Subject: robot arm for tending press brakes

Hello,

We equip sheet-metal shops. We need a floor-standing six-axis robot arm, with pedestal and gripper, that lifts blanks off a stack, holds them in a press brake, follows the bend and stacks the parts. We plan on 1,000 a year. The works cost should stay below 45,000 euros, without the control cabinet.

The arm must carry 175 kg at the tool flange, gripper included, because some customers will fit heavier tools later. It must reach 3.05 m from its turning axis to the centre of the wrist. The base should turn at least 150° each way, at 90°/s or more, and the wrist should tilt at least 115° each way.

Blanks are steel, stainless steel or aluminium, at least 1.6 m by 0.3 m, and weigh up to 35 kg. They are carried flat, and stood on edge to be turned over. Some are oiled. We want a holding margin of three in every position. Two blanks stuck together must not reach the press.

The arm's foot has to stand at least 280 mm above the floor. It must also fit our existing plinths without the pedestal: eight M24 bolts on an 800 mm circle, in pairs 15° apart, centred on the diagonals. The tool flange follows ISO 9409-1-160-11-M12. Arm, pedestal and gripper together may weigh 1,800 kg, which is what our installers' crane lifts.

The work is two shifts a day, in oil mist and metal dust. The cabinet supplies 400 V three-phase and 24 V, and the shop has air at 6 bar. If power fails, the arm must stay where it is, and a person must be able to free each joint by hand.

Our own works will build it. We are heavy machine builders with a foundry and a machine shop. We cannot grind gear teeth, and our lathes take one metre between centres.

Regards,
Head of Automation

**Design reasoning**

**What the load does to the arm**

The payload weighs 175 × 9.81 = 1,717 N. With arm and hand stretched forward it sits 2.94 m ahead of the shoulder, which makes 5.0 kNm. The links, at their estimated masses, bring the shoulder to about 11.5 kNm. This case settles the layout.

**1. Link lengths**

The shoulder stands 320 mm ahead of the turning axis, the lower arm is 1,135 mm long, and the wrist lies 1,592.5 mm ahead of the elbow and 200 mm above it. At the shoulder's limit of 85° the reach is 320 + 1,131 + 1,605 = 3,056 mm.

**2. Springs carry half of the shoulder's load at full reach**

- A drive alone would have to hold 11.5 kNm, so it needs a reducer and motor of nearly twice the size.
- A counterweight that gives 5.9 kNm needs 600 kg at 1 m. With the estimated 1,390 kg of everything but the balancer, that breaks the 1,800 kg limit.
- Three nested springs in a swinging housing pull on a 185 mm crank. They start at 15.5 kN and reach 32.3 kN after 194 mm. At 85° the lever is 182 mm, so they give 5.9 kNm.

**3. Drives**

| Axis | Needed | Rated at the joint |
|---|---|---|
| 1 | 2.9 kNm to bring the load alone to 90°/s in 1 s | 4.4 kNm |
| 2 | about 6.2 kNm at worst, near 45° (estimate) | 6.4 kNm |
| 3 | 1,717 N × 1.8 m = 3.1 kNm; about 4.7 with links (estimate) | 4.9 kNm |
| 4 | 1,717 N × 0.2 m = 0.34 kNm from the load | 1.33 kNm |
| 5 | the same | 1.35 kNm |
| 6 | none while the load is centred | 0.68 kNm |

Axes 1 to 3 share one 6 kW, 28.6 Nm motor, which serves the price. Axes 1, 2, 3 and 6 use bought cycloidal reducers, whose main bearings also carry the next link. Axis 1 adds a 22-to-110 gear stage, so that its reducer stays hollow for the cables. Every motor has a brake that closes when power fails.

**4. Iron behind, mostly aluminium in front**

Base, frame, lower arm and elbow housing are ductile iron and cored hollow; frame and lower arm have main walls of 11 to 12 mm. The forearm tube and wrist fork are aluminium A356, because their weight loads axes 2 and 3. Iron would weigh 2.6 times as much in the same shape. Sand casting suits 1,000 a year: its patterns cost little, and cores make the hollows that carry cables.

**5. A forearm that fits the lathe**

Drive shafts nested from elbow to wrist would be about 1.4 m long, beyond the one-metre lathe. Motor 5 therefore sits in the front of the tube. The tube's rear journal is a separate iron shaft, 492 mm long, screwed to it. It runs in two taper roller bearings.

**6. Wrist gears without tooth grinding**

Axis 4 has two spur stages, 89.4 to 1. Axis 5 has a bought bevel pair and two spur stages, 121.7 to 1. The spur teeth are hobbed and case hardened, and the quench moves them slightly. Each countershaft therefore runs in two eccentric bushes with 0.1 mm of throw, which changes the last mesh's backlash by about 0.07 mm each way (2 × 0.1 × tan 20°). A hexagon rod through the hollow shaft turns both bushes from outside, with the case closed.

**7. Wrist fork and stops**

The fork's throat is a wedge, so the hand tilts 130° each way before its flange meets polyurethane dampers. On axis 1 a 48 mm lug meets a 70 mm sleeve at 345 mm radius: 180° − asin(59/345) = 170°. The sleeve sits on a replaceable pin, so a crash costs a pin. Axes 2 and 3 have dampers too.

**8. Cups to hold the blank**

Magnets fail on aluminium and most stainless steel, and clamps would need an edge that may be in the press. Ten cups of 60 mm and 165 N in two rows give 1,650 N. Cups of 50 mm and 115 N give only 1,150 N, which keeps a margin of three with 35 kg up to 1.1 m/s² and no further. The ten cover 1,340 by 260 mm, inside the smallest blank. An inductive sensor is meant to detect double sheets.

**9. Pedestal**

A welded box of S235 raises the foot by 320 mm. The arm bolts to it by the 800 mm circle, so the plinths take the same base.

**10. Cables that twist**

The cables are rated for 360° a metre, so each is gripped only at the ends of a long run. For axes 1 and 4 only the straight part of the run is counted:

- axis 1: 170° over 0.535 m, 318°/m;
- axis 4: 300° over 1.06 m, 283°/m;
- axis 5: 130° over a 0.674 m loop, 193°/m.

One hybrid cable serves each motor. Air and signals for the gripper run in an outer hose.

**Bought parts**

Motors, reducers, bevel pair, bearings, seals, dampers, connectors, cups, ejector, screws and the battery pack for releasing the brakes.

**How the pieces are made**

- Large castings: sand cast with cores, then machined. The bores for the large bearings of elbow and wrist fork are ground. Threads in aluminium are long: 35 mm for the wrist's M12 screws.
- Motor covers: die cast with draft and cast screw holes. Five go on each arm, which pays for the dies.
- Spur gears: turned, hobbed and case hardened. Pinions that end near a shoulder have a neck for the hob to run out.
- Shafts, pins, trunnions and bushes: turned; gear shafts and bushes have ground seats.
- Pedestal, flat covers, brackets and clamps: cut from sheet or plate, and bent where needed at inside radii of 1.5 thicknesses.
- Gripper beams: sawn from slotted aluminium profile, so cups can be moved.
- Gaskets: die cut. Springs: coiled and shot peened.

**Order of assembly**

1. Weld the pedestal, mill its four seats, level it and bolt the base down.
2. Fit the cable tube, stop pin, reducer 1, frame and motor 1.
3. Fit reducer 2, motor 2 and the lower arm.
4. Hang the elbow with reducer 3 on the lower arm. Fit the forearm and its gears, close the cover and set the axis 4 mesh.
5. Build the wrist aside and set its mesh. Plug in motor 5 while the wrist stands off the tube, then screw the wrist on.
6. Close the balancer under a press, lift it in and pin its eye.
7. Clamp the cables with axes 1, 4 and 5 at zero, fill with oil, add hose and gripper, and calibrate with zero pins.

For service, two long screws in the balancer's end plate take the spring load off the eye. Motors 1 to 4 are reached from outside; for motor 5 the wrist comes off the tube.

**Check against the brief**

- **175 kg at the flange:** to be tested. Axes 2 and 3 have only 0.2 kNm in hand by estimate, so a level tool whose mass lies ahead of the flange may need a lower payload. The links must be weighed and both torques worked out again before release; if 175 kg at the flange is too much, that axis needs a stronger drive. With 175 kg more than 0.44 / 1.717 − 0.2 = 0.056 m ahead of it, axes 4 and 5 can also pass the limit that holds when both work at once.
- **Reach 3.05 m:** met, 3,056 mm.
- **Base turn:** met, 170° each way at 100°/s, for 150° and 90°/s. The motor then runs at 3,025 of its 4,500 rpm.
- **Wrist tilt:** met, 130° each way, by the arm, and with the gripper while its beams lie parallel to the tilt axis. Turned across it, they meet the forearm before 115°. For that the gripper needs a longer neck, still to be worked out, and until then the controller a lower limit.
- **35 kg blank carried flat, margin of three:** met by the cups' rating while the drives have power, missed if it fails in motion. At rest and centred, the ten cups hold 1,650 / (3 × 9.81) = 56 kg. Sideways only friction holds, 0.5 dry and 0.1 oiled. The controller therefore limits a 35 kg blank to 5 m/s² upward, or sideways to 2.5 m/s² dry and 0.5 m/s² oiled, or to a mix that asks no more of the cups: each takes 3 × 35 × (9.81 + 5) = 1,555 N. The drives must also keep these limits in an emergency stop, before the brakes close, so oiled blanks travel at 0.5 m/s at most and stop in 1 s. If power fails in motion, the brakes close at once and can stop the arm faster, and the blank can slip and injure someone. How the drives are fed until the arm stands has to be worked out with the cabinet before release. Cups and limits are to be tested with oiled blanks in lifts, swings and emergency stops.
- **35 kg blank on edge:** missed. Friction holds 28 kg dry (0.5) and 5.6 kg oiled (0.1). Hanging at 63° on the way there, a dry blank may weigh only 1,650 / (3 × 9.81 × √5) = 25 kg, and following a bend tilts it too. Heavier blanks can slip and injure someone, so before release the gripper needs a retractable support under their lower edge, clear of stack and press, that bears 3 × 35 × 9.81 = 1,030 N at rest and more as they speed up. Its drive, its travel for blanks of different widths and its lock for when the air fails have to be worked out.
- **Smallest blank:** met for carrying; the gripper is 1,392 by 260 mm. In the press it leaves at most 40 mm of the 300 mm width free, so deeper flanges along the long side are missed. The buyer must be asked which bends such blanks need; deeper ones call for a narrower gripper.
- **Double blanks:** to be tested with all three metals in each thickness; how the sensor's signal stops the arm has to be worked out.
- **Foot height:** met, 320 mm for 280 mm.
- **Plinth and tool flange patterns:** met, eight M24 on 800 mm in pairs 15° apart on the diagonals, and eleven M12 on 160 mm.
- **Supplies:** motors for 400 V, brakes and gripper for 24 V: met. Whether 6 bar still feeds the ejector at the end of its line is to be tested.
- **Mass below 1,800 kg:** estimated at 1,531 kg, to be weighed.
- **Holding when power fails:** six brakes, to be tested. The blank then hangs on the vacuum behind the ejector's check valves and falls once that leaks away. How long it holds must be measured, and people kept from under it.
- **Freeing each joint by hand when power fails:** missed until a battery pack of 24 V and 2 Ah goes with each arm. The six release buttons need 24 V, which the cabinet can't give then. The pack plugs into the power socket in place of the cabinet's cable and feeds only the two cores for the buttons; at 1 A it lasts two hours. It must be kept charged and near the arm. A freed joint can drop under the arm's weight and crush someone, so the arm must be slung or propped first.
- **Two shifts in oil mist and dust:** to be tested. Unground teeth give more lost motion and a shorter life than ground ones. The life of gears, bearings and balancer springs has yet to be calculated.
- **45,000 euros:** not costed, which must be done before release. The shared motor, sand castings, bent pedestal and unground gears serve it.

Other trade-offs: the outer hose limits axis 4 to about −220° to +150° and axis 6 to ±150°. With axes 4 and 5 both at rated torque, the right tilt bearing leans by an estimated 1.3 to 2.9 mrad, and a taper roller bearing bears only about 1 mrad. When both work at once, the controller therefore keeps each to a third of its rated torque. By the same estimate the lean is then 2.9 / 3 = 0.97 mrad at most, and the 0.44 kNm that is left still holds the load's 0.34 kNm. The lean must be measured, also with one axis alone, and the limit set to suit; if that falls below 0.34 kNm, the fork must be made stiffer.

The model doesn't have the support under the blank's lower edge, the gripper's longer neck, the battery pack or the controller's limits on acceleration, torque and tilt yet.

design.py (build123d, millimetres) builds the pieces and their assembly, and ends with product, the parts list, where each made piece names the folder of its shop programs. Its other words: bodies: what moves as one, the first standing still; joins: how the copies of a body hold; joints: a tree, each at 0 in the pose drawn; loops: pins that close a linkage; couples: gears, screws, belts and cables; springs: their two ends; cables: drawn only; order: each copy with the way it comes from, and how far; show: about six seconds of the product at work; stands: false if it is held, hung or bolted down; mounted: what a wall, door or bench holds; yearly: how many are made in a year; spec: the ratings, loads, sizes and flows of such a product; drives: what moves each axis; tools: tool points with their payload; unit: two parts of one bought reducer or screw; tolerances: datums, sizes and fits that matter, by piece. Part 1 of 6:

FILE: design.py
"""Six-axis arm, 175 kg at 3.05 m, on a riser, with hose package and suction gripper for tending a press brake."""

import math
from bisect import bisect
from collections import namedtuple
from functools import cache
from itertools import accumulate

from build123d import *


# Each link is drawn in its own frame: X forward, Y to the robot's left, Z up, with all axes at zero.
RISER_HIGH = 320
SHOULDER_OUT, SHOULDER_HIGH = 320, 780
LOWER_ARM = 1135
ELBOW_OFFSET = 200
FOREARM = 1592.5
WRIST_TO_FLANGE = 200
POSE = {1: 0, 2: 24, 3: 5, 4: 0, 5: 61, 6: 30}
RANGE = {1: (-170, 170), 2: (-65, 85), 3: (-180, 70), 4: (-300, 300), 5: (-130, 130), 6: (-360, 360)}
SPEED = {1: 100, 2: 90, 3: 90, 4: 170, 5: 120, 6: 190}
PAYLOAD = 175

STOCK = 3  # on cast faces that are machined
PLAY = 0.04  # comes off every spigot and running shaft
GRIP = 0.04  # goes on every shaft that is pressed into a made bore
LEAD_IN = 1
SHIM = 0.5  # chosen at assembly, to set a preload or a mesh
O_RING, GROOVE_WIDE, GROOVE_DEEP, LIP = 2, 3, 1.55, 2
PITCH = {3: 0.5, 4: 0.7, 5: 0.8, 6: 1, 8: 1.25, 10: 1.5, 12: 1.75, 16: 2, 20: 2.5, 24: 3}
CLEAR = {3: 3.4, 4: 4.5, 5: 5.5, 6: 6.6, 8: 9, 10: 11, 12: 13.5, 16: 17.5, 20: 22, 24: 30}
COUNTERBORE = {6: 11, 8: 15, 10: 18, 12: 20, 16: 26}
FINE = 1.5  # pitch of oil plugs and cup stems
G_QUARTER, G_EIGHTH = (13.16, 1.337), (9.73, 0.907)  # ISO 228 pipe threads


# ---------------------------------------------------------------- features that many pieces share

Seat = namedtuple("Seat", "at d high mouth island", defaults=(0, 0))  # a round face or bore above its floor; mouth: where its lead-in ends
Bore = namedtuple("Bore", "at d deep kind pitch", defaults=("drill", 0))  # a hole below its place: drill, flat, ream or tap
Gear = namedtuple("Gear", "module teeth shift wide")
WAYS = {"+X": (1, 0, 0), "-X": (-1, 0, 0), "+Y": (0, 1, 0), "-Y": (0, -1, 0), "+Z": (0, 0, 1), "-Z": (0, 0, -1)}
HERE, FLIP = Location(), Rot(180, 0, 0)
STANDING = (Align.CENTER, Align.CENTER, Align.MIN)
CUT = Mode.SUBTRACT


class R(float):
    """A corner of an outline that is rounded; a plain number is a chamfer."""


class Fine(float):
    """The diameter of a seat that is too large for the boring head, and is ground to size in line with its fellows."""


def on(way, x=0, y=0, z=0):
    """A place whose Z points that way."""
    return Plane((x, y, z), x_dir=WAYS["+Y" if "X" in way else "+X"], z_dir=WAYS[way]).location


def up(z):
    return Pos(0, 0, z)


def polar(r, angle):
    return r * math.cos(math.radians(angle)), r * math.sin(math.radians(angle))


def ring(at, circle, angles):
    """Places on a bolt circle: at these angles, or so many evenly spaced astride X."""
    if isinstance(angles, int):
        angles = [(k + 0.5) * 360 / angles for k in range(angles)]
    return [at * Pos(*polar(circle / 2, a)) for a in angles]


def spots(at, points):
    return [at * Pos(*p) for p in points]


def corners(x, y):
    return [(x, y), (-x, y), (-x, -y), (x, -y)]


def sunk(places, deep):
    return [at * up(-deep) for at in places]


def drilled(places, d, deep, kind="drill"):
    return [Bore(at, d, deep, kind) for at in places]


def tapped(places, d, deep, pitch=None):
    return [Bore(at, d, deep, "tap", pitch or PITCH[d]) for at in places]


def cleared(places, screw, grip, above=0, seat=None):
    """Clearance holes under screw heads at these places, counterbored from so far above."""
    mouths = sunk(places, -above)
    return drilled(mouths, seat or COUNTERBORE.get(screw), above, "flat") * bool(above) + drilled(mouths, CLEAR[screw], above + grip + 1)


def outline(points):
    """A face in XY through (x, y) or (x, y, corner)."""
    flat, ends, edges = [Vector(*p[:2]) for p in points], [], []
    for k, p in enumerate(points):
        here, size = flat[k], p[2] if len(p) > 2 else 0
        back, ahead = (flat[k - 1] - here).normalized(), (flat[(k + 1) % len(flat)] - here).normalized()
        half = math.radians(back.get_angle(ahead)) / 2
        leg = size / math.tan(half) if isinstance(size, R) else size
        middle = here + (back + ahead).normalized() * (size / math.sin(half) - size) if isinstance(size, R) else None
        ends.append((here + back * leg, middle, here + ahead * leg))
    for (a, middle, b), (following, _, _) in zip(ends, ends[1:] + ends[:1]):
        if (a - b).length > 1e-6:
            edges.append(Edge.make_line(a, b) if middle is None else Edge.make_three_point_arc(a, middle, b))
        if (b - following).length > 1e-6:
            edges.append(Edge.make_line(b, following))
    return Face(Wire(edges))


def hull(circles, grow=0):
    """The face that a belt would enclose round these circles (x, y, r), listed anticlockwise."""
    normals = [math.degrees(math.atan2(b[1] - a[1], b[0] - a[0]) - math.acos((a[2] - b[2]) / math.dist(a[:2], b[:2]))) for a, b in zip(circles, circles[1:] + circles[:1])]
    rim = lambda c, angle: Vector(*c[:2]) + Vector(*polar(c[2] + grow, angle))
    edges = []
    for k, c in enumerate(circles):
        start, end = normals[k - 1], normals[k]
        edges.append(Edge.make_three_point_arc(rim(c, start), rim(c, start + (end - start) % 360 / 2), rim(c, end)))
        edges.append(Edge.make_line(rim(c, end), rim(circles[(k + 1) % len(circles)], end)))
    return Face(Wire(edges))


def turned(profile, at=HERE, mode=Mode.ADD):
    """Revolves a half section, given as (diameter, z) or (diameter, z, corner), about the place's Z."""
    half = outline([(p[0] / 2, *p[1:]) for p in profile]).moved(at * Rot(90, 0, 0))
    revolve(half, Axis.Z.located(at), mode=mode)


def prism(face, at, z0, z1, taper=0, mode=Mode.ADD):
    placed = (face if face.normal_at().Z * (z1 - z0) > 0 else -face).moved(at * up(z0))
    extrude(placed, abs(z1 - z0), taper=taper, mode=mode)


def boss(places, d, z0, z1, mode=Mode.ADD):
    with Locations(sunk(places if isinstance(places, list) else [places], -z0)):
        Cylinder(d / 2, z1 - z0, align=STANDING, mode=mode)


def oblong(x0, x1, y0, y1, r=0):
    return outline([(x, y, R(r) if r else 0) for x, y in ((x0, y0), (x1, y0), (x1, y1), (x0, y1))])


def panel(long, wide, r=0):
    return oblong(-long / 2, long / 2, -wide / 2, wide / 2, r)


def polygon(sides, across, r=0):
    return outline([(*polar(across / 2 / math.cos(math.pi / sides), (k + 0.5) * 360 / sides), R(r) if r else 0) for k in range(sides)])


def block(x0, x1, y0, y1, z0, z1, r=0, at=HERE, mode=Mode.ADD):
    prism(oblong(x0, x1, y0, y1, r), at, z0, z1, mode=mode)


def drill_flats(places, core=False):
    """Cast flats, half sunk into a slope and half raised from it, on which a drill starts square."""
    for at in places:
        turned([(0, -12), (28, -12), (23, 0), (0, 0)], at, CUT if core else Mode.ADD)
        turned([(0, 0), (22, 0), (27, 16), (0, 16)], at, Mode.ADD if core else CUT)


def tap_drill(hole):
    step = 0.05 if hole.d < 14 else 0.25
    return round(round((hole.d - hole.pitch) / step) * step, 2)


def cut_profile(cut):
    """The half section of what a seat or hole takes away."""
    if isinstance(cut, Seat):
        wide = cut.d + 2 * LEAD_IN
        wall = [(cut.d, cut.mouth - LEAD_IN), (wide, cut.mouth), (wide, cut.high)] if cut.mouth else [(cut.d, cut.high)]
        return [(cut.island, 0), (cut.d, 0), *wall, (cut.island, cut.high)]
    if cut.kind == "tap":
        core, deep = tap_drill(cut), cut.deep + 3 * cut.pitch
        return [(0, 0), (cut.d, 0), (cut.d, -cut.deep), (core, -cut.deep), (core, -deep), (0, -deep - 0.3 * core)]
    return [(0, 0), (cut.d, 0), (cut.d, -cut.deep), (0, -cut.deep - 0.3 * cut.d * (cut.kind != "flat"))]


def machine(cuts):
    """Takes seats and holes out of the piece that is being built."""
    halves = [outline([(d / 2, z) for d, z in cut_profile(cut)]).moved(Rot(90, 0, 0)) for cut in cuts]
    add([Solid.revolve(half, 360, Axis.Z).moved(cut.at) for half, cut in zip(halves, cuts)], mode=CUT)


def bent(path, thick, wide):
    """A strip, wide along Y, whose underside follows the (x, z) of path and bends up by right angles; the inside radius is 1.5 thicknesses."""
    line = [Vector(*p) for p in path]
    left = [(b - a).normalized().rotate(Axis.Z, 90) * thick for a, b in zip(line, line[1:])]
    inside = [line[0] + left[0], *(p + a + b for p, a, b in zip(line[1:], left, left[1:])), line[-1] + left[-1]]
    side = lambda points, r: [(p.X, p.Y, R(r) if 0 < k < len(points) - 1 else 0) for k, p in enumerate(points)]
    prism(outline(side(line, 2.5 * thick) + side(inside, 1.5 * thick)[::-1]), on("-Y"), -wide / 2, wide / 2)


BACKLASH = 0.025  # of the module, off each gear of a pair
PRESSURE_ANGLE = math.radians(20)


def tip(gear):
    return gear.module * (gear.teeth + 2 + 2 * gear.shift)


def centres(a, b):
    return a.module * (a.teeth + b.teeth) / 2


def flank(gear):
    """Radius and half angle of a tooth at its root and at three places up the involute."""
    m, z, shift, _ = gear
    base, root = m * z / 2 * math.cos(PRESSURE_ANGLE), tip(gear) / 2 - 2.25 * m
    involute = lambda a: math.tan(a) - a
    half = lambda r: math.degrees((math.pi / 2 + 2 * shift * math.tan(PRESSURE_ANGLE) - BACKLASH) / z + involute(PRESSURE_ANGLE) - involute(math.acos(min(base / r, 1))))
    start = max(base, root + 0.1 * m)
    return [(r, half(r)) for r in (root, start, (start + tip(gear) / 2) / 2, tip(gear) / 2 + 0.01)]


def toothed(gear):
    """The outline of a spur gear; a tooth stands on +X."""
    side, step, edges = flank(gear), 360 / gear.teeth, []
    for k in range(gear.teeth):
        rise, fall = ([polar(r, k * step + way * a) for r, a in side] for way in (-1, 1))
        edges += [Edge.make_line(*rise[:2]), Edge.make_three_point_arc(*rise[1:]), Edge.make_three_point_arc(rise[3], polar(side[3][0], k * step), fall[3]),
                  Edge.make_three_point_arc(*fall[:0:-1]), Edge.make_line(fall[1], fall[0]), Edge.make_line(fall[0], polar(side[0][0], (k + 1) * step - side[0][1]))]
    return Wire(edges)


def teeth(gear, z0):
    prism(Face(Wire.make_circle(tip(gear) / 2 + 2), [toothed(gear)]), HERE, z0, z0 + gear.wide, mode=CUT)


KEY_WIDE, KEY_HIGH, KEY_SUNK, KEYWAY_DEEP = 8, 7, 4, 3.3  # DIN 6885, for shafts over 22 and up to 30
LONG_KEY = 22


def keyway(bore, z0, z1):
    block(0, bore / 2 + KEYWAY_DEEP, -KEY_WIDE / 2, KEY_WIDE / 2, z0, z1, mode=CUT)


def key_place(shaft, z):
    return on("+X", shaft / 2 - KEY_SUNK, 0, z)


def keyseat(at, long):
    prism(panel(KEY_WIDE, long, KEY_WIDE / 2), at, 0, KEY_SUNK + 0.5, mode=CUT)


def flowing_section(x, y0, y1, z0, z1, n, mid, slope):
    """The outline across X at x: y0 to y1 wide at height mid, z0 to z1 high; n 2 is an ellipse, 6 nearly square. Both halves lean in from mid by the draft."""
    y, half, edges = (y0 + y1) / 2, (y1 - y0) / 2, []
    for high in (z1 - mid, z0 - mid):
        lean = min(slope * abs(high), 0.6 * half)
        turns = [k * math.pi / 400 for k in range(401)]
        rise = [abs(math.sin(t)) ** (2 / n) if 0 < k < 400 else 0 for k, t in enumerate(turns)]
        fine = [(x, y + (half - lean * r) * math.copysign(abs(math.cos(t)) ** (2 / n), math.cos(t)), mid + high * r) for t, r in zip(turns, rise)]
        run = [0, *accumulate(math.dist(a, b) for a, b in zip(fine, fine[1:]))]
        marks = [(bisect(run, s := run[-1] * k / 12) - 1, s) for k in range(1, 12)]
        points = [Vector(fine[0]), *(Vector(fine[i]) + (Vector(fine[i + 1]) - Vector(fine[i])) * ((s - run[i]) / (run[i + 1] - run[i])) for i, s in marks), Vector(fine[-1])]
        ways = [Vector(0, -lean, way * high).normalized() * (run[-1] / 12) for way in (1, -1)]
        edges.append(Edge.make_spline(points, ways, parameters=list(range(13)), scale=False))
    return Wire(edges)


def barrel_end(row, depth):
    """Rows that close a body over depth as a barrel about Y with softened edges."""
    x, y0, y1, z0, z1, n, mid = row
    soft = lambda f: 0.2 * (y1 - y0) * (1 - f) ** 3
    return [(x + depth * (1 - math.sqrt(1 - f * f)), y0 + soft(f), y1 - soft(f), mid + (z0 - mid) * f, mid + (z1 - mid) * f, n, mid) for f in (0.12, 0.2, 0.3, 0.4, 0.5, 0.6, 0.7, 0.8, 0.87, 0.93, 0.97, 0.99, 1)]


def evened(rows, count):
    """Rows at even steps, on curves that pass through the given ones and never overshoot them."""
    steps = [math.hypot(b[0] - a[0], max(abs(v - u) for u, v in zip(a[1:5], b[1:5]))) for a, b in zip(rows, rows[1:])]
    rates = [[(v - u) / h for u, v in zip(a, b)] for a, b, h in zip(rows, rows[1:], steps)]
    slopes = [rates[0], *([2 * p * q / (p + q) if p * q > 0 else 0 for p, q in zip(a, b)] for a, b in zip(rates, rates[1:])), rates[-1]]
    out = []
    for i in range(count):
        s, k = i * sum(steps) / (count - 1), 0
        while k < len(steps) - 1 and s > steps[k]:
            s, k = s - steps[k], k + 1
        t, h = s / steps[k], steps[k]
        out.append([(1 + 2 * t) * (1 - t) ** 2 * a + t * (1 - t) ** 2 * h * p + t * t * (3 - 2 * t) * b + t * t * (t - 1) * h * q for a, b, p, q in zip(rows[k], rows[k + 1], slopes[k], slopes[k + 1])])
    return out


def flowing(rows, at=Plane.XY, count=20, draft=1.5):
    """A smooth solid along the plane's X through rows (x, y0, y1, z0, z1, n, mid)."""
    return Solid.make_loft([at * flowing_section(*row, math.tan(math.radians(draft))) for row in evened(rows, count)])


# ---------------------------------------------------------------- sizes of the drives

Motor = namedtuple("Motor", "size corner flange long circle screw spigot collar collar_long shaft shaft_long bearing")
LARGE = Motor(180, 230, 18, 230, 200, 12, 114.3, 35, 45, 28, 74, 72)
MEDIUM = Motor(130, 165, 12, 190, 145, 8, 110, 25, 8, 19, 36, 52)
LONG = MEDIUM._replace(long=230, collar=30, shaft=24, bearing=62)
SMALL = Motor(100, 133, 10, 150, 115, 8, 95, 25, 8, 19, 36, 47)
SPIGOT_HIGH, CROSS_PIN, CROSS_PIN_AT = 3, 6, 22
MOTOR_KEY = key_place(LARGE.shaft, 60)
CAP_HIGH, CAP_WALL, CAP_DRAFT = 38, 3, 1.5
GASKET, GASKET_SQUEEZED = 1, 0.8
MOTOR_CABLE = {LARGE: 14, LONG: 10, MEDIUM: 10, SMALL: 10}
COVER_DOWEL, COVER_DOWEL_LONG = 6, 16
FLANGE_DOWEL, FLANGE_DOWEL_LONG, WRIST_PIN, WRIST_PIN_LONG = 12, 28, 10, 26
# Hybrid connectors are size M23, 630 V 30 A: three phases and earth, and ten contacts for brake, resolver and PTC.
HYBRID, HYBRID_BORE, HYBRID_HIGH, HYBRID_FLANGE, HYBRID_KEY = 23, 20, 24, 28, 3
PLUG, PLUG_LONG, PLUG_OVER = 28, 55, 12
BACK_SOCKET, BACK_SOCKET_HOLE = 33.5, 28

# Reducers are drawn from the output face (z = 0) back toward the motor.
Reducer = namedtuple("Reducer", "flange front back body nose tail carrier long bore cranks circle count screw out_circle out_angles out_screw dowel")
FRAME_ANGLES = (*range(57, 108, 10), *range(163, 334, 10))  # all round, but for the column and pinion 1
REDUCER = {1: Reducer(570, 140, 180, 456, 4, 186, 390, 178, 138, 256, 520, 20, 16, 350, FRAME_ANGLES, 16, Rot(0, 0, 15) * Pos(175, 0)),
           2: Reducer(396, 65, 100, 346, 15, 150, 290, 170, 46, 156, 372, 32, 12, 200, 18, 16, Pos(127, 0)),
           3: Reducer(325, 20, 50, 280, 10, 115, 240, 138, 46, 130, 304, 24, 12, 180, 12, 16, Pos(102, 0)),
           6: Reducer(190, 30, 56, 158, 10, 94, 130, 80, 32, 74, 174, 18, 8, 80, range(30, 360, 30), 10, Pos(40, 0))}
RATIO = {1: 36.3, 2: 265, 3: 236, 6: 125.8}
ECCENTRIC, RING_PINS, CARRIER_O_RING, CASE_O_RING, CASE_GROOVE = 1.5, 40, 316, 432, 10
REDUCER_6_PLUGS = [Rot(0, 0, turn) * on("+X", REDUCER[6].flange / 2, 0, -43) for turn in (0, 180)]

PINION_1, CENTRE_GEAR = Gear(2.5, 22, 0, 30), Gear(2.5, 110, 0, 26)
# At the rated torques no flank of axes 4 and 5 bears more than 1150 MPa; at the peaks 1800 MPa, and 630 MPa in a root.
PINION_4, FIRST_WHEEL_4 = Gear(1.5, 12, 0.4, 20), Gear(1.5, 143, -0.4, 18)
COUNTER_4, TUBE_WHEEL = Gear(3, 12, 0.4, 47), Gear(3, 90, -0.4, 44)
BEVEL_PINION, BEVEL_WHEEL = Gear(2, 15, 0.3, 14), Gear(2, 45, -0.3, 14)
PINION_5, FIRST_WHEEL_5 = Gear(1.75, 13, 0.4, 24), Gear(1.75, 113, -0.4, 22)
COUNTER_5, TILT_WHEEL = Gear(4, 12, 0.4, 45), Gear(4, 56, -0.4, 42)

Taper = namedtuple("Taper", "bore outside wide cup")
TUBE_FRONT, TUBE_REAR, TILT_BEARING, BEVEL_BEARING = Taper(150, 210, 38, 30), Taper(130, 180, 32, 25), Taper(100, 140, 25, 20), Taper(25, 47, 15, 11.5)
COUNTER_BEARING = Taper(25, 52, 16.25, 13)
Ring = namedtuple("Ring", "bore outside wide")
PIVOT_BEARING, EYE_BEARING = Ring(30, 62, 25), Ring(35, 72, 28)
FRAME_SEAL, TUBE_SEAL, COVER_SEAL, TILT_SEAL = Ring(120, 140, 10), Ring(220, 250, 15), Ring(80, 100, 10), Ring(100, 120, 10)
TRUNNION_SEAL = Ring(120, 140, 10)


def housed(bearing):
    """The seat that grips a bearing's outer ring."""
    return bearing.outside - (GRIP if bearing.outside > 45 else 0.024)


def journal(bearing):
    """The seat that grips its inner ring."""
    return bearing.bore + (GRIP if bearing.bore > 45 else 0.02)


def milled(spigot):
    """A large seat that places no gear or bearing is circled; with its spigot's own play it outlasts the mill's scatter."""
    return spigot + (0.12 if spigot > 200 else 0.08)  # wider than a bored H7


def grooved(d, z):
    """The part of a spigot's half section that holds an O-ring, from z upward."""
    floor = round(d) - 2 * GROOVE_DEEP
    return [(d, z), (floor, z), (floor, z + GROOVE_WIDE), (d, z + GROOVE_WIDE)]


def dowel_holes(places):
    return drilled(places, COVER_DOWEL, COVER_DOWEL_LONG / 2 + 2, "ream")


def flange_dowel_hole(at):
    return drilled([at], FLANGE_DOWEL, FLANGE_DOWEL_LONG / 2 + 2, "ream")


def zero_hole(at, deep=7):
    """Each axis has one in both its links: a gauge pin enters the two only at zero, where the turn count is set."""
    return drilled([at], 10, deep, "ream")


def motor_screws(motor, at):
    """Under the heads of a motor's four screws; at is its face, with Z along its shaft."""
    return ring(at * up(-motor.flange) * FLIP, motor.circle, 4)


def motor_seat(motor, at):
    return [Seat(at * FLIP, motor.corner + 5, 8), Seat(at * FLIP * up(-5), Fine(motor.spigot), 6, 5), *tapped(sunk(motor_screws(motor, at), motor.flange), motor.screw, 2 * motor.screw - 2 * (motor is LARGE))]


def case_screws(reducer, at):
    return ring(at * up(-reducer.front), reducer.circle, reducer.count)


def output_screws(reducer, at, grip):
    return ring(at * up(grip), reducer.out_circle, reducer.out_angles)


def damper_place(axis, radius, lug_angle, side):
    """Foot of a damper that a lug meets at that angle, from +Z toward +X; side: the way the lug comes. Its Y points outward."""
    return axis * Rot(0, lug_angle, 0) * on("-X" if side > 0 else "+X", side * (LUG / 2 + DAMPER_HIGH + 0.3), 0, radius) * Rot(0, 0, 180 * (side > 0))


def damper_holes(places):
    return tapped([hole for at in places for hole in spots(at, DAMPER_SCREWS)], 6, 14)


# Rated torque presses a damper with 8 MPa; squeezed to half, at 110 kN, it takes the 1 kJ of an overrun of axis 3.
LUG, DAMPER_WIDE, DAMPER_LONG, DAMPER_HIGH, DAMPER_PLATE = 64, 45, 80, 40, 4
DAMPER_SCREWS = [(0, -22), (0, 22)]
ABUTMENT = DAMPER_LONG / 2 + 3
TILT_DAMPER_WIDE, TILT_DAMPER_LONG, TILT_DAMPER_HIGH, TILT_DAMPER_PLATE = 20, 70, 16, 2  # they lie across the fork's throat and meet the flange of reducer 6
TILT_DAMPER_SCREWS = [(0, -27), (0, 27)]


# ---------------------------------------------------------------- riser

RISER_TOP, RISER_FOOT, RISER_BODY = 820, 800, 720
TOP_THICK, FOOT_THICK, RISER_WALL, RISER_FACED = 25, 20, 8, 1
WALL_HIGH = RISER_HIGH - FOOT_THICK - TOP_THICK + RISER_FACED
NICHE_WIDE, NICHE_DEEP = 166, 110
FOOT_HIGH, BASE_WASHER, BASE_CIRCLE = 54, 4, 800
BASE_BOLTS = ring(HERE, BASE_CIRCLE, [quarter + a for quarter in range(0, 360, 90) for a in (37.5, 52.5)])
FEET = ring(HERE, 790, 4)
GUIDE_PINS, GUIDE_PIN, GUIDE_PIN_LONG = ring(HERE, BASE_CIRCLE, (45, 225)), 20, 40
JACK_SCREWS = spots(up(FOOT_THICK), [(x, y) for x, y in corners(360, 40)])
ANCHORS = spots(up(FOOT_THICK), [*corners(376, 376), (305, 0), (-305, 0)])
RISER_TOP_CUTS = [*(Seat(at * up(TOP_THICK - RISER_FACED), 220, 2) for at in FEET), *tapped(sunk(BASE_BOLTS, RISER_FACED - TOP_THICK), 24, 32),
                  *drilled(sunk(GUIDE_PINS, RISER_FACED - TOP_THICK), GUIDE_PIN, TOP_THICK + 1, "ream")]
RISER_FOOT_CUTS = tapped(JACK_SCREWS, 20, 26)
RISER_VENTS = corners(280, 130)  # drain and clamping holes


def make_riser_top():
    with BuildPart() as plate:
        prism(panel(RISER_TOP, RISER_TOP, 20), HERE, 0, TOP_THICK)
        prism(panel(480, 600, 200), HERE, 0, TOP_THICK, mode=CUT)  # lets the torch in
        boss(spots(HERE, RISER_VENTS), 10, 0, TOP_THICK, CUT)
        machine(RISER_TOP_CUTS)
    return plate.part


def make_riser_foot():
    with BuildPart() as plate:
        prism(panel(RISER_FOOT + 30, RISER_FOOT + 30, 20), HERE, 0, FOOT_THICK)
        prism(panel(440, 620, 60), HERE, 0, FOOT_THICK, mode=CUT)  # for the grout
        boss(ANCHORS, 22, -FOOT_THICK, 0, CUT)
        machine(RISER_FOOT_CUTS)
    return plate.part


RISER_WALL_PATH = [(-RISER_BODY / 2, (RISER_BODY - NICHE_WIDE) / 2), (-RISER_BODY / 2, 0), (RISER_BODY / 2, 0), (RISER_BODY / 2, (RISER_BODY - NICHE_WIDE) / 2)]
RISER_NICHE_PATH = [(-NICHE_WIDE / 2, NICHE_DEEP), (-NICHE_WIDE / 2, 0), (NICHE_WIDE / 2, 0), (NICHE_WIDE / 2, NICHE_DEEP)]


def make_riser_wall():
    with BuildPart() as wall:
        bent(RISER_WALL_PATH, RISER_WALL, WALL_HIGH)
    return wall.part


def make_riser_niche():
    with BuildPart() as niche:
        bent(RISER_NICHE_PATH, RISER_WALL, WALL_HIGH)
    return niche.part


# ---------------------------------------------------------------- base and axis 1

BASE_SOLE, BASE_TOP, BASE_REAR, SOCKET_HOUSING_FRONT = 12, 110, -624, -298
BASE_ROWS = [(BASE_SOLE, 754, 720, 190), (46, 748, 714, 188), (78, 650, 636, 245), (BASE_TOP + STOCK, 590, 590, 290)]  # z, long, wide, corner
BASE_GUSSET = [(BASE_SOLE, 250, 413, 17), (30, 250, 412, 16), (140, 276, 294, 8)]  # z, from, to, half width
BASE_HOLLOW = [(0, -30), (670, -30), (664, 36), (590, 66), (450, 72), (430, 88), (214, 88), (190, 78), (0, 78)]
REDUCER_1 = up(BASE_TOP + REDUCER[1].back)
STOP_OUT, STOP_PIN, STOP_FLOOR, STOP_BOSS_TOP, STOP_LONG = 345, 60, 145, 222, 195
GATE_PAD = STOP_OUT + 61  # where the foundry feeds the casting
STOP_SCREW = on("-Y", STOP_OUT, 0.05 - STOP_PIN / 2 - 25, 180)  # its tip holds the pin
CABLE_TUBE_FLOOR, CABLE_TUBE_COLLAR, COLLAR_HIGH, CABLE_BORE, CABLE_TUBE_LONG = 90, 136, 12, 108, 286
BASE_FLOOR = CABLE_TUBE_FLOOR + COLLAR_HIGH
COLLAR_RING_SCREWS = ring(HERE, 154, 4)
SOCKET_PLATE = on("-X", BASE_REAR, 0, 110)
SOCKET_PLATE_SCREWS = [*corners(182, 78), *corners(60, 78)]
SOCKET_PLATE_SIZE, SOCKET_MOUTH, SOCKET_HOUSING_FLOOR = (388, 180, 16), (340, 132, 15), 24
SOCKET_GASKET, SOCKET_GASKET_SQUEEZED = 3, 2.4  # thick enough for the cast face
CLAMP_SCREWS, CLAMP_EYE_AT, CLAMP_EYE = [(-24, 0), (24, 0)], 42, 46
BASE_CLAMP = Pos(-470, 0, SOCKET_HOUSING_FLOOR)
BASE_CLAMP_SCREWS = spots(BASE_CLAMP * up(BASE_SOLE - SOCKET_HOUSING_FLOOR) * FLIP * Rot(0, 0, 90), CLAMP_SCREWS)
PLATE, SOCKET_THICK = 3, 4  # covers cut from sheet
POWER_SOCKET, SIGNAL_SOCKET, TOOL_SOCKET, AIR_SOCKET, EARTH_SCREW = (-40, 20), (70, 20), (130, 20), (100, -35), (-140, 20)
TRUNK_LANES = {POWER_SOCKET: (-10, 0, 20), SIGNAL_SOCKET: (6, -11, 10), AIR_SOCKET: (6, 11, 10), TOOL_SOCKET: (15, 0, 8)}  # x, y and diameter in the clamps of axis 1
POWER_SCREWS, SIGNAL_SCREWS = corners(65, 18), corners(16, 16)
SOCKET_SCREWS = spots(Pos(*POWER_SOCKET), POWER_SCREWS) + spots(Pos(*SIGNAL_SOCKET), SIGNAL_SCREWS) + spots(Pos(*TOOL_SOCKET), SIGNAL_SCREWS)
BASE_EARTH, BASE_ROOF = Pos(-570, -140, STOP_BOSS_TOP), 12
BASE_FLATS = spots(up(100), corners(220, 220))
BASE_VENTS = drilled(BASE_FLATS, 10, 60)  # drain and clamping holes
BASE_DRAIN, SUMP_HOLE = on("+Y", 0, 331, 78), Pos(0, 188, BASE_FLOOR)  # axis 1's oil leaves by a rib under the floor, midway between two case screws
ZERO_1 = Pos(-342, 0)
BASE_CUTS = [Seat(up(BASE_TOP), 576, 5), Seat(up(BASE_FLOOR), milled(400), 9, 8), Seat(up(CABLE_TUBE_FLOOR), CABLE_TUBE_COLLAR, COLLAR_HIGH + 1, COLLAR_HIGH),
             Seat(Pos(STOP_OUT, 0, STOP_FLOOR), STOP_PIN, 80, STOP_BOSS_TOP - STOP_FLOOR),
             *(Seat(at * up(FOOT_HIGH), 52, 40) for at in BASE_BOLTS), *(Seat(at * FLIP, 210, 4) for at in FEET),
             *cleared(sunk(BASE_BOLTS, -FOOT_HIGH), 24, FOOT_HIGH), *tapped(sunk(case_screws(REDUCER[1], REDUCER_1), 40), 16, 26),
             Seat(on("+X", GATE_PAD, 0, 24), 70, 4), *tapped([STOP_SCREW], 16, 31), *tapped(spots(SOCKET_PLATE, SOCKET_PLATE_SCREWS), 6, 12), *tapped([BASE_EARTH], 6, 15),
             *tapped(sunk(COLLAR_RING_SCREWS, -BASE_FLOOR), 5, 10), *BASE_VENTS, *drilled([BASE_DRAIN], 14.25, 142), *tapped([BASE_DRAIN], 16, 14, FINE), *drilled([SUMP_HOLE], 10, 24),
             *drilled([GUIDE_PINS[0] * FLIP], GUIDE_PIN, 24, "ream"), *drilled([GUIDE_PINS[1] * FLIP], GUIDE_PIN + 0.25, 24), *zero_hole(ZERO_1 * up(STOP_BOSS_TOP), 6),
             *cleared(BASE_CLAMP_SCREWS, 6, SOCKET_HOUSING_FLOOR - BASE_SOLE)]


@cache
def base_skin():
    with BuildPart() as base:
        loft([panel(*row[1:]).moved(up(row[0])) for row in BASE_ROWS], ruled=True)
        for quarter in range(45, 360, 90):
            foot = Rot(0, 0, quarter)
            prism(oblong(352, 422, -85, 85, 22), foot, BASE_SOLE + 1, -STOCK, taper=5)
            for side in (-1, 1):  # gussets beside each pair of bolts
                loft([oblong(start, end, -half, half, half / 2).moved(foot * Pos(0, side * 98, z)) for z, start, end, half in BASE_GUSSET], ruled=True)
        with Locations(sunk(BASE_BOLTS, -30)):
            Cone(30, 28, FOOT_HIGH + STOCK - 30, align=STANDING)
        prism(oblong(STOP_OUT, GATE_PAD + STOCK, -24, 24, 3), HERE, BASE_SOLE, BASE_SOLE + 24, taper=1.5)
        prism(outline([(-203, BASE_SOLE), (203, BASE_SOLE), (196, STOP_BOSS_TOP, R(22)), (-196, STOP_BOSS_TOP, R(22))]), on("+X"), BASE_REAR, SOCKET_HOUSING_FRONT + 5)
        prism(oblong(SOCKET_HOUSING_FRONT, -250, -212, 212), HERE, 230, BASE_TOP + STOCK, taper=2, mode=CUT)
        turned([(0, BASE_TOP + STOCK), (584, BASE_TOP + STOCK), (652, 230), (0, 230)], mode=CUT)
        turned([(0, BASE_SOLE), (120, BASE_SOLE), (102, STOP_BOSS_TOP, R(8)), (0, STOP_BOSS_TOP)], Pos(STOP_OUT, 0))
        prism(oblong(-20, 20, -60, 0.5, 6), Pos(BASE_DRAIN.position), -28, 18, taper=2)
        drill_flats(BASE_FLATS)
    return base.part


@cache
def base_room():
    with BuildPart() as room:
        prism(oblong(-184, 184, SOCKET_HOUSING_FLOOR, STOP_BOSS_TOP - BASE_ROOF, 15), on("+X"), BASE_REAR + 20, SOCKET_HOUSING_FRONT - 12)
        turned([(0, 0), (700, 0), (696, 44), (618, 82), (614, BASE_TOP), (684, 230), (0, 230)], mode=CUT)
        prism(panel(*SOCKET_MOUTH), SOCKET_PLATE, -34, 20)
        prism(oblong(-110, 110, SOCKET_HOUSING_FLOOR, 70, 12), on("+X"), -360, -240)
        turned(BASE_HOLLOW)
        block(-17, 17, -22, 17, -162, 0, 12, BASE_DRAIN, CUT)
        turned([(0, 70), (CABLE_BORE, 70), (CABLE_BORE, BASE_TOP - 5), (394, BASE_TOP - 5), (394, 130), (0, 130)])
        turned([(0, -20), (80, -20), (70, STOP_FLOOR - 20, R(15)), (0, STOP_FLOOR - 20)], Pos(STOP_OUT, 0))
        boss(Pos(STOP_OUT, 0), STOP_PIN - 2 * STOCK, STOP_FLOOR + STOCK, STOP_BOSS_TOP + 10)
    return room.part


def make_base():
    with BuildPart() as base:
        add(base_skin())
        add(base_room(), mode=CUT)
        machine(BASE_CUTS)
    return base.part


SOCKET_PLATE_CUTS = [*tapped(sunk(SOCKET_SCREWS, -SOCKET_THICK), 4, 7), *tapped([Pos(*EARTH_SCREW, SOCKET_THICK)], 6, 7)]


def make_socket_plate():
    with BuildPart() as plate:
        prism(panel(*SOCKET_PLATE_SIZE), HERE, 0, SOCKET_THICK)
        prism(panel(113, 36, 3), Pos(*POWER_SOCKET), 0, SOCKET_THICK, mode=CUT)
        boss(spots(HERE, [SIGNAL_SOCKET, TOOL_SOCKET]), 30, 0, SOCKET_THICK, CUT)
        boss(Pos(*AIR_SOCKET), 16.5, 0, SOCKET_THICK, CUT)
        boss(spots(HERE, SOCKET_PLATE_SCREWS), CLEAR[6], 0, SOCKET_THICK, CUT)
        machine(SOCKET_PLATE_CUTS)
    return plate.part


COLLAR, COLLAR_GROOVE = CABLE_TUBE_COLLAR + 2 * GRIP, 4
COLLAR_O_RING = CABLE_TUBE_COLLAR - 2 * GROOVE_DEEP + O_RING
CABLE_TUBE = [(CABLE_BORE, 0, 2), (COLLAR, 0, 1), *grooved(COLLAR, COLLAR_GROOVE), (COLLAR, COLLAR_HIGH, 1), (FRAME_SEAL.bore, COLLAR_HIGH),
              (FRAME_SEAL.bore, CABLE_TUBE_LONG, 2), (CABLE_BORE, CABLE_TUBE_LONG, 2)]
# The frame's lug meets a sleeve on the pin's neck, which bends in a crash before lug or boss can break.
STOP_SLEEVE, STOP_SHOULDER = Ring(45, 70, 112), STOP_BOSS_TOP - STOP_FLOOR + 3
STOP_NECK = STOP_SLEEVE.bore + 0.4
STOP_PIN_PROFILE = [(0, 0), (STOP_PIN - 0.1, 0, 2), (STOP_PIN - 0.1, STOP_SHOULDER, 1), (STOP_NECK, STOP_SHOULDER), (STOP_NECK, STOP_LONG, 3), (0, STOP_LONG)]


def lathe_piece(profile, cuts=()):
    with BuildPart() as piece:
        turned(profile)
        if cuts:
            machine(cuts)
    return piece.part


def make_cable_tube():
    return lathe_piece(CABLE_TUBE)


def make_collar_ring():
    with BuildPart() as keeper:
        boss(HERE, 170, 0, PLATE)
        boss(HERE, FRAME_SEAL.bore + 2, 0, PLATE, CUT)
        boss(COLLAR_RING_SCREWS, CLEAR[5], 0, PLATE, CUT)
    return keeper.part


def make_stop_pin():
    return lathe_piece(STOP_PIN_PROFILE)


# ---------------------------------------------------------------- turning frame and axis 2

UPRIGHT = Plane((0, 0, 0), x_dir=(0, 0, 1), z_dir=(0, 1, 0))  # rows: z, x from, x to, y from, y to
FRAME_ROWS = [(330, -215, 215, -215, 215, 2, 0), (365, -262, 290, -255, 236, 2.2, 0), (400, -290, 385, -274, 242, 2.4, 0), (450, -298, 480, -280, 242, 2.6, 0),
              (540, -298, 515, -280, 238, 2.6, 0), (625, -298, 522, -280, 215, 2.6, 0), (685, -298, 520, -280, 140, 2.6, 0), (745, -298, 505, -280, 55, 2.6, 0)]
FRAME_HOLLOW = [(362, -222, 235, -215, 205, 2.2, 0), (400, -272, 352, -258, 229, 2.4, 0), (455, -286, 464, -268, 230, 2.6, 0),
                (540, -286, 503, -268, 226, 2.6, 0), (620, -286, 510, -268, 204, 2.6, 0), (690, -286, 508, -268, 112, 2.6, 0)]
FRAME_SOLE, FRAME_FLOOR, FRAME_RIM, FRAME_WALL = 287, 360, 415, 12
COLUMN_BACK, CHEEK_FACE = 110, -57
# The column is blended into the bowl: at the left rim, round the foot of its free corner and along the inside of its right wall
RIM_BLEND = 80
COLUMN_CORNER = Pos(COLUMN_BACK + FRAME_WALL / 2, CHEEK_FACE + FRAME_WALL / 2, FRAME_FLOOR)
COLUMN_FOOT = [(0, 0), (68, 0), (40, 14, R(30)), (10, 120), (0, 120)]
COLUMN_HAUNCH, HAUNCH_LONG = [(0, 0), (38, 0), (0, 70)], 280
FRAME_LIP = [(-400, 398), (-255, 398, R(60)), (-165, 505), (-112, 552), (-102, 632), (CHEEK_FACE, 632), (CHEEK_FACE, 900), (-400, 900)]
AXIS_2 = Pos(SHOULDER_OUT, 0, SHOULDER_HIGH)
ARM_ROOT = -110  # where reducer 2 meets the lower arm
REDUCER_2, MOTOR_2 = AXIS_2 * on("-Y", y=ARM_ROOT), AXIS_2 * on("-Y", y=104) * Rot(0, 0, 180)
MOTOR_1 = Rot(0, 0, 135) * on("-Z", centres(PINION_1, CENTRE_GEAR), 0, 389) * Rot(0, 0, 90)
CENTRE_TEETH_AT, PINION_1_WELL, GEAR_ROOF = 26, 91, 347  # the well ends 8 above the face that the carrier seals on
CHEEK = [(0, CHEEK_FACE), (444, CHEEK_FACE, R(6)), (444, 72, R(14)), (372, 72), (364, 86, R(5)), (262, 86), (250, 107), (0, 107)]
CHEEK_POCKET = [(0, -80), (400, -80), (400, -13), (340, -13), (340, 39), (310, 39), (310, 68, R(8)), (100, 68), (100, 125), (0, 125)]
BALANCER_PIVOT, BALANCER_SIDE, CRANK = (-349, 638), -194, 185
PIVOT_SPAN, PIVOT_HIGH, PIVOT_FOOT = 204, 45, 28
CRADLE_OUTER, CRADLE_INNER, CRADLE_FACED, CRADLE_FRONT, CRADLE_TOP = 232, 179, 100, 118, 112
# Three ribs take the springs' 32 kN from the cradle to the ring of screws, at under 120 MPa.
CRADLE_RIBS, CRADLE_BLEND = {180: 48, 212: 36, 236: 44}, 18  # angle from X: thickness
CRADLE_RIB = [(380, 294), (472, 294, R(20)), (600, 348, R(120)), (820, 410, R(200)), (960, 525), (960, 600), (920, 600), (880, 510, R(120)), (620, 446, R(200)), (444, 430, R(40)), (380, 356)]
STOP_LUG = [(-200, 294), (-378, 294, R(10)), (-378, 365, R(10)), (-307, 392, R(40)), (-307, 430), (-250, 430)]
CRADLE_POCKET = [(-210, 394, R(11)), (-90, 356, R(150)), (-32, 350, R(14)), (-32, 438, R(14)), (16, 438, R(14)), (16, 512, R(14)), (-20, 512, R(14)), (-100, 419, R(170)), (-210, 419, R(11))]
CRADLE_BACK, CRADLE_CORED = BALANCER_PIVOT[0] + PIVOT_HIGH - STOCK, 30  # a pocket evens out the wall
LEG_GUSSET = [(-190, 356), (-194, 420, R(100)), (-231, 520, R(300)), (-231, 600), (-250, 600), (-250, 356)]
PIVOT_SCREWS = [(0, -68), (0, 68)]
CRADLE_FACES = [on("-X", BALANCER_PIVOT[0] + PIVOT_HIGH, BALANCER_SIDE + side * PIVOT_SPAN, BALANCER_PIVOT[1]) for side in (-1, 1)]
ARM_LUG_ANGLE, ARM_LUG_OUT = 22, 240
SHOULDER_DAMPERS = [damper_place(AXIS_2 * Pos(0, -84), ARM_LUG_OUT, ARM_LUG_ANGLE + end, side) for end, side in zip(RANGE[2], (-1, 1))]
RECESS, RECESS_MOUTH = on("+Y", 228, 248, 530), (190, 140, 10)
RECESS_SCREWS = [*corners(103, 78), (0, 78), (0, -78)]
HARNESS_BLOCK, BLOCK_SCREWS = on("+Y", 352, CHEEK_FACE + FRAME_WALL, 512), [(-40, 0), (40, 0)]
BLOCK_LONG, BLOCK_WIDE, BLOCK_HIGH = 150, 90, 50
BLOCK_SCREW_HEADS = spots(HARNESS_BLOCK * up(-FRAME_WALL) * FLIP, BLOCK_SCREWS)
HARNESS_EXIT, EXIT_HOLE = on("-Y", 225, CHEEK_FACE + FRAME_WALL, 470), 80
COLUMN_ENTRY, ENTRY_HOLE, ENTRY_THICK = on("-X", COLUMN_BACK, 70, 500), 90, 16
ENTRY_SCREWS = ring(up(ENTRY_THICK), 108, 4)
ENTRY_LANES = {POWER_SOCKET: (-20, 0, 20), SIGNAL_SOCKET: (24, 0, 10), 1: (6, -24, 14), 2: (6, 24, 14)}  # x, y and diameter, of the two trunks and the leads of motors 1 and 2
HUB_TOP = 379
TRUNK_GRIP, TRUNK_PLATE_WIDE, TRUNK_PLATE_DROP = 690, 66, 26  # an angle on the column holds the trunks on axis 1, high above the cable tube
TRUNK_EYE = up(TRUNK_GRIP - PLATE) * Rot(0, 0, 90)
TRUNK_PLATE = on("-X", COLUMN_BACK, 0, TRUNK_GRIP - TRUNK_PLATE_DROP) * Rot(0, 0, -90)
TRUNK_PLATE_PATH = [(-14, 0), (TRUNK_PLATE_DROP, 0), (TRUNK_PLATE_DROP, COLUMN_BACK + TRUNK_PLATE_WIDE / 2)]
TRUNK_PLATE_SCREWS = [(0, -22), (0, 22)]
HOSE_INLET = on("-X", CRADLE_BACK + CRADLE_CORED, -70, 410)
FRAME_SEAL_AT = on("-Z", z=GEAR_ROOF + 12)
FRAME_PLUGS = [*ring(up(FRAME_FLOOR + 2), 240, (225, 290)), *ring(AXIS_2 * on("+Y", y=86), 284, (90, 270))]
CORE_PLUG = Pos(483, 103, 659) * Rot(0, 0, 50) * Rot(0, 60, 0)  # closes the core's vent in the column's shoulder
FRAME_GRIP = 70
FRAME_SCREWS = output_screws(REDUCER[1], REDUCER_1, FRAME_GRIP)
WALL_SCREWS, OPEN_SCREWS, SCOOP_SCREWS = FRAME_SCREWS[:2], FRAME_SCREWS[2:-4], FRAME_SCREWS[-4:]
COVERED_SCREWS = SCOOP_SCREWS + WALL_SCREWS
COVERED_SEATS = [Seat(at, COUNTERBORE[16], 5) for at in COVERED_SCREWS]  # beside the column, faced back through their holes
ZERO_2 = AXIS_2 * Rot(0, ARM_LUG_ANGLE, 0) * on("+Y", 0, CHEEK_FACE + 22, ARM_LUG_OUT)
DRAIN_FLATS = spots(HERE, [(-250, 70, 387), (300, -150, 397), (60, -235, 378)])
FRAME_DRAINS = drilled(DRAIN_FLATS, 10, 40)
COLUMN_HOLES = [on("+Y", 365, 196, 455), on("-Y", 365, CHEEK_FACE, 455)]  # plugged after machining
LEG_HOLES = [on(way, BALANCER_PIVOT[0] + x, BALANCER_SIDE + side * CRADLE_OUTER, BALANCER_PIVOT[1] + CRADLE_TOP - 18) for way, side in (("+Y", 1), ("-Y", -1)) for x in (66, 98)]
FRAME_TIE_HOLES = drilled([*LEG_HOLES, *sunk(COLUMN_HOLES, -10)], 10, 60)  # clamping holes

FRAME_CUTS = [Seat(on("-Z", z=FRAME_SOLE), 462, 4), Seat(REDUCER_1 * FLIP, Fine(REDUCER[1].carrier), 4, 3), *cleared(OPEN_SCREWS, 16, FRAME_GRIP, 34),
              *COVERED_SEATS, *cleared([at * FLIP for at in sunk(COVERED_SCREWS, FRAME_GRIP + 2 * STOCK)], 16, FRAME_GRIP + 3 * STOCK),
              *flange_dowel_hole(REDUCER_1 * REDUCER[1].dowel * FLIP), *zero_hole(ZERO_1 * up(294) * FLIP, 104), *zero_hole(ZERO_2, 22),
              Seat(FRAME_SEAL_AT, FRAME_SEAL.outside, 13, 12), *motor_seat(LARGE, MOTOR_1), *motor_seat(LARGE, MOTOR_2),
              Seat(REDUCER_2 * up(-REDUCER[2].back), 398, 5), Seat(REDUCER_2 * up(-152), Fine(REDUCER[2].body), 53, 52), *tapped(sunk(case_screws(REDUCER[2], REDUCER_2), 35), 12, 30),
              *tapped([p for at in CRADLE_FACES for p in spots(at, PIVOT_SCREWS)], 16, 32), *cleared(BLOCK_SCREW_HEADS, 6, FRAME_WALL), *drilled([HOSE_INLET], 26, 50), *tapped([HOSE_INLET], 32, 16, FINE),
              *damper_holes(SHOULDER_DAMPERS), *tapped(spots(RECESS, RECESS_SCREWS), 6, 12), *tapped(FRAME_PLUGS, 16, 24, FINE), *tapped([CORE_PLUG], 16, 18, FINE),
              *tapped([COLUMN_ENTRY * at for at in sunk(ENTRY_SCREWS, ENTRY_THICK)], 6, FRAME_WALL + 2), *tapped(spots(TRUNK_PLATE, TRUNK_PLATE_SCREWS), 6, FRAME_WALL + 2), *FRAME_DRAINS, *FRAME_TIE_HOLES]


@cache
def cradle():
    """The fork that carries the balancer's pivots, with its ribs and the lug that meets the stop pin."""
    outer, inner, top, at = CRADLE_OUTER, CRADLE_INNER, CRADLE_TOP, on("+X", BALANCER_PIVOT[0], BALANCER_SIDE, BALANCER_PIVOT[1])
    back, front = CRADLE_BACK, BALANCER_PIVOT[0] + CRADLE_FRONT
    with BuildPart() as fork:
        with BuildSketch() as ribs:
            add(oblong(back, front, BALANCER_SIDE - outer - 40, BALANCER_SIDE + outer + 40))
            for angle, thick in CRADLE_RIBS.items():
                add(oblong(180, front / math.cos(math.radians(angle)) + 60, -thick / 2, thick / 2).moved(Rot(0, 0, angle)))
            fillet(ribs.vertices().filter_by_position(Axis.X, front - 0.1, front + 0.1).sort_by(Axis.Y)[1:-1], CRADLE_BLEND)
            add(oblong(back, 0, BALANCER_SIDE - outer + 10, BALANCER_SIDE + outer), mode=Mode.INTERSECT)
        extrude(amount=BALANCER_PIVOT[1])
        turned(CRADLE_RIB, mode=Mode.INTERSECT)
        prism(outline([(-outer, top, R(12)), (-outer, -255, R(200)), (outer, -255), (outer, top, R(12))]), at, PIVOT_HIGH - STOCK, CRADLE_FRONT)
        prism(outline([(inner, top), (inner, -197, R(170)), (-inner, -197, R(170)), (-inner, top)]), at, 0, 300, mode=CUT)
        prism(outline(LEG_GUSSET), on("-Y", y=BALANCER_SIDE), -outer, -inner)
        prism(outline(STOP_LUG), on("-Y"), -CRADLE_RIBS[180] / 2, CRADLE_RIBS[180] / 2)
    return fork.part


def shoulder_abutments(mode):
    for at, side in zip(SHOULDER_DAMPERS, (1, -1)):
        shape = outline([(-ABUTMENT, 0), (ABUTMENT, 0, R(3)), (ABUTMENT, -30, R(24)), (-108, -92, R(6))])
        prism(shape, at * on("+X"), -side * (DAMPER_WIDE / 2 + 1), side * 76, mode=mode)


@cache
def frame_skin():
    with BuildPart() as frame:
        add(flowing(FRAME_ROWS, UPRIGHT))
        block(-400, COLUMN_BACK, -400, 0, FRAME_RIM, 900, mode=CUT)
        prism(outline([(-400, FRAME_RIM), (COLUMN_BACK, FRAME_RIM, R(RIM_BLEND)), (COLUMN_BACK, 900), (-400, 900)]), on("-Y"), -400, 0, mode=CUT)
        block(-400, -64, 132, 400, MOTOR_1.position.Z + STOCK, 900, mode=CUT)  # the rim ends square beside motor 1
        prism(outline(FRAME_LIP), on("+X"), COLUMN_BACK - 10, 600, mode=CUT)  # the lower arm swings in this scoop
        boss(HERE, REDUCER[1].body, FRAME_SOLE - STOCK, 352)
        turned(CHEEK, AXIS_2 * on("+Y"))
        turned([(0, -STOCK), (248, -STOCK), (244, 50, R(20)), (0, 50)], MOTOR_1)
        prism(oblong(-16, 16, -16, 34, 12), ZERO_2, -20, 0)
        prism(panel(226, 176, 14), RECESS, -130, 0)
        turned([(0, 0), (34, 0, R(2)), (44, -10), (0, -10)], CORE_PLUG)
        drill_flats(COLUMN_HOLES[:1])
        add(cradle())
        prism(outline(CRADLE_POCKET), on("+X", CRADLE_BACK), 0, CRADLE_CORED, mode=CUT)
        shoulder_abutments(Mode.ADD)
    return frame.part


@cache
def frame_room():
    with BuildPart() as room:
        add(flowing(FRAME_HOLLOW, UPRIGHT))
        drill_flats(DRAIN_FLATS, core=True)
        walls = [(COLUMN_BACK, CHEEK_FACE), (600, CHEEK_FACE), (600, CHEEK_FACE + FRAME_WALL), (COLUMN_BACK + FRAME_WALL, CHEEK_FACE + FRAME_WALL, R(10)), (COLUMN_BACK + FRAME_WALL, 300), (COLUMN_BACK, 300)]
        prism(outline(walls), HERE, 340, 800, mode=CUT)
        turned(COLUMN_FOOT, COLUMN_CORNER, CUT)
        prism(outline(COLUMN_HAUNCH), COLUMN_CORNER * on("+X"), 0, HAUNCH_LONG, mode=CUT)
        boss(AXIS_2 * on("+Y"), 420, CHEEK_FACE, 82, CUT)
        boss(AXIS_2 * on("+Y"), 340, 80, 260, CUT)
        add(cradle(), mode=CUT)
        shoulder_abutments(CUT)
        boss(HERE, 168, 340, HUB_TOP, CUT)
        boss(MOTOR_1, 244, -STOCK, 48, CUT)
        boss(MOTOR_1, 240, -70, -STOCK)
        turned(CHEEK_POCKET, AXIS_2 * on("+Y"))
        turned([(0, 107), (250, 107), (262, 86), (312, 86), (316, 240), (0, 240)], AXIS_2 * on("+Y"))  # room round motor 2
        turned([(0, 265), (300, 265), (300, GEAR_ROOF, R(5)), (126, GEAR_ROOF), (126, 398), (0, 398)])  # for the centre gear
        boss(MOTOR_1, 72, -10, PINION_1_WELL)
        prism(panel(*RECESS_MOUTH), RECESS, -140, 20)
        boss(COLUMN_ENTRY, ENTRY_HOLE, -30, 10)  # the harness enters the column
        boss(HARNESS_EXIT, EXIT_HOLE, -18, 22)  # and leaves it for the lower arm
    return room.part


def make_frame():
    with BuildPart() as frame:
        add(frame_skin())
        add(frame_room(), mode=CUT)
        prism(oblong(-20, 0, -CRADLE_FACED, 150, 10), on("-Y", BALANCER_PIVOT[0] + PIVOT_HIGH, BALANCER_SIDE, BALANCER_PIVOT[1]), -CRADLE_OUTER, CRADLE_OUTER, mode=CUT)
        machine(FRAME_CUTS)
    return frame.part


def make_trunk_plate():
    with BuildPart() as plate:
        bent(TRUNK_PLATE_PATH, PLATE, TRUNK_PLATE_WIDE)
        boss(on("-X", TRUNK_PLATE_DROP, 0, COLUMN_BACK), CLAMP_EYE, 0, PLATE, CUT)
        boss(spots(HERE, TRUNK_PLATE_SCREWS), CLEAR[6], 0, PLATE, CUT)
    return plate.part


BOARD_LONG, BOARD_WIDE, BOARD_THICK, STANDOFF, BOARD_SPACER = 120, 60, 1.6, 12, 50
BOARD_HOLES = corners(55, 25)
BRAKE_BOARD, MEASURING_BOARD = Pos(-30, -33), Pos(-30, 33)
BUTTONS, BUTTON, BUTTON_DEEP = [(16 * k - 40, 12 * (-1) ** k) for k in range(6)], 16, 33
BUTTON_PLUGS = [(x, 0) for x, _ in BUTTONS]
BRAKE_PLUGS, RESOLVER_PLUGS, SUPPLY_PLUG, BATTERY_PLUG = [(x, 14) for x, _ in BUTTONS], [(19 * k - 47.5, -16) for k in range(6)], (0, 23), (50, 5)
BATTERY, BATTERY_LID_SCREWS = Pos(63, 0), [(0, -48), (0, 48)]
STANDOFF_HOLE = 4.2
RECESS_COVER, BATTERY_LID, BATTERY_HATCH = (224, 174, 13), (56, 112, 6), (44, 76, 4)
RECESS_COVER_CUTS = [*tapped(spots(BATTERY * up(PLATE), BATTERY_LID_SCREWS), 3, 6),
                     *drilled([hole for board in (BRAKE_BOARD, MEASURING_BOARD) for hole in spots(board * up(PLATE), BOARD_HOLES)], STANDOFF_HOLE, 6)]


def make_recess_cover():
    with BuildPart() as cover:
        prism(panel(*RECESS_COVER), HERE, 0, PLATE)
        prism(panel(*BATTERY_HATCH), BATTERY, 0, PLATE, mode=CUT)
        boss(spots(HERE, RECESS_SCREWS), CLEAR[6], 0, PLATE, CUT)
        boss(spots(BRAKE_BOARD, BUTTONS), BUTTON + 0.2, 0, PLATE, CUT)
        machine(RECESS_COVER_CUTS)
    return cover.part


BATTERY_SCREWS = [(0, -22), (0, 22)]


def make_battery_lid():
    with BuildPart() as lid:
        prism(panel(*BATTERY_LID), HERE, 0, PLATE)
        boss(spots(HERE, BATTERY_LID_SCREWS), CLEAR[3], 0, PLATE, CUT)
        boss(spots(HERE, BATTERY_SCREWS), CLEAR[4], 0, PLATE, CUT)
    return lid.part


def hatch_gasket(outer, window, screws, screw, thick=GASKET):
    with BuildPart() as gasket:
        prism(panel(*outer), HERE, 0, thick)
        prism(panel(*window), HERE, 0, thick, mode=CUT)
        boss(spots(HERE, screws), CLEAR[screw], 0, thick, CUT)
    return gasket.part


def make_socket_gasket():
    return hatch_gasket(SOCKET_PLATE_SIZE, SOCKET_MOUTH, SOCKET_PLATE_SCREWS, 6, SOCKET_GASKET)


def make_recess_gasket():
    return hatch_gasket(RECESS_COVER, RECESS_MOUTH, RECESS_SCREWS, 6)


def make_battery_gasket():
    return hatch_gasket(BATTERY_LID, BATTERY_HATCH, BATTERY_LID_SCREWS, 3)


def make_brake_release_board():
    with BuildPart() as board:
        prism(panel(BOARD_LONG, BOARD_WIDE), HERE, 0, BOARD_THICK)
        boss(spots(HERE, BOARD_HOLES), 3.2, 0, BOARD_THICK, CUT)
    return board.part


def make_measuring_board():
    return make_brake_release_board()


def motor_flats(motor):
    return motor.size - 6


def cap_screws(motor):
    return ring(up(CAP_HIGH), motor_flats(motor) - 16, 4)


BACK_GROMMET = Pos(BACK_SOCKET, 0, CAP_HIGH)  # motor 5 lies in the arm tube, so its socket looks backward through its cover
MEDIUM_COVER_CUTS = drilled([BACK_GROMMET], BACK_SOCKET_HOLE, 8)


def motor_cover_skin(motor):
    with BuildPart() as cover:
        prism(polygon(8, motor_flats(motor), 8), HERE, 0, CAP_HIGH, taper=CAP_DRAFT)
        fillet(cover.edges().group_by(Axis.Z)[-1], 2.5)
    return cover.part


def motor_cover_room(motor):
    with BuildPart() as room:
        prism(polygon(8, motor_flats(motor) - 2 * CAP_WALL, 5), HERE, 0, CAP_HIGH - CAP_WALL, taper=CAP_DRAFT)
        for quarter in range(45, 360, 90):
            prism(oblong(-15, 6, -7, 7, 6.8), Rot(0, 0, quarter) * Pos(motor_flats(motor) / 2, 0), CAP_HIGH, 0, taper=1.7, mode=CUT)
        with Locations(sunk(cap_screws(motor), CAP_HIGH)):
            Cone(3.8, CLEAR[5] / 2, CAP_HIGH, align=STANDING)
    return room.part


def motor_cover(motor, cuts=()):
    with BuildPart() as cover:
        add(motor_cover_skin(motor))
        add(motor_cover_room(motor), mode=CUT)
        if cuts:
            machine(cuts)
    return cover.part


def make_large_motor_cover():
    return motor_cover(LARGE)


def make_long_motor_cover():
    return motor_cover(LONG)


def make_medium_motor_cover():
    return motor_cover(MEDIUM, MEDIUM_COVER_CUTS)


def gasket_bore(motor):
    return motor_flats(motor) - 30


def motor_gasket(motor):
    with BuildPart() as gasket:
        prism(polygon(8, motor_flats(motor), 8), HERE, 0, GASKET)
        boss(HERE, gasket_bore(motor), 0, GASKET, CUT)
        boss(sunk(cap_screws(motor), CAP_HIGH), CLEAR[5], 0, GASKET, CUT)
    return gasket.part


def make_large_gasket():
    return motor_gasket(LARGE)


def make_medium_gasket():
    return motor_gasket(MEDIUM)
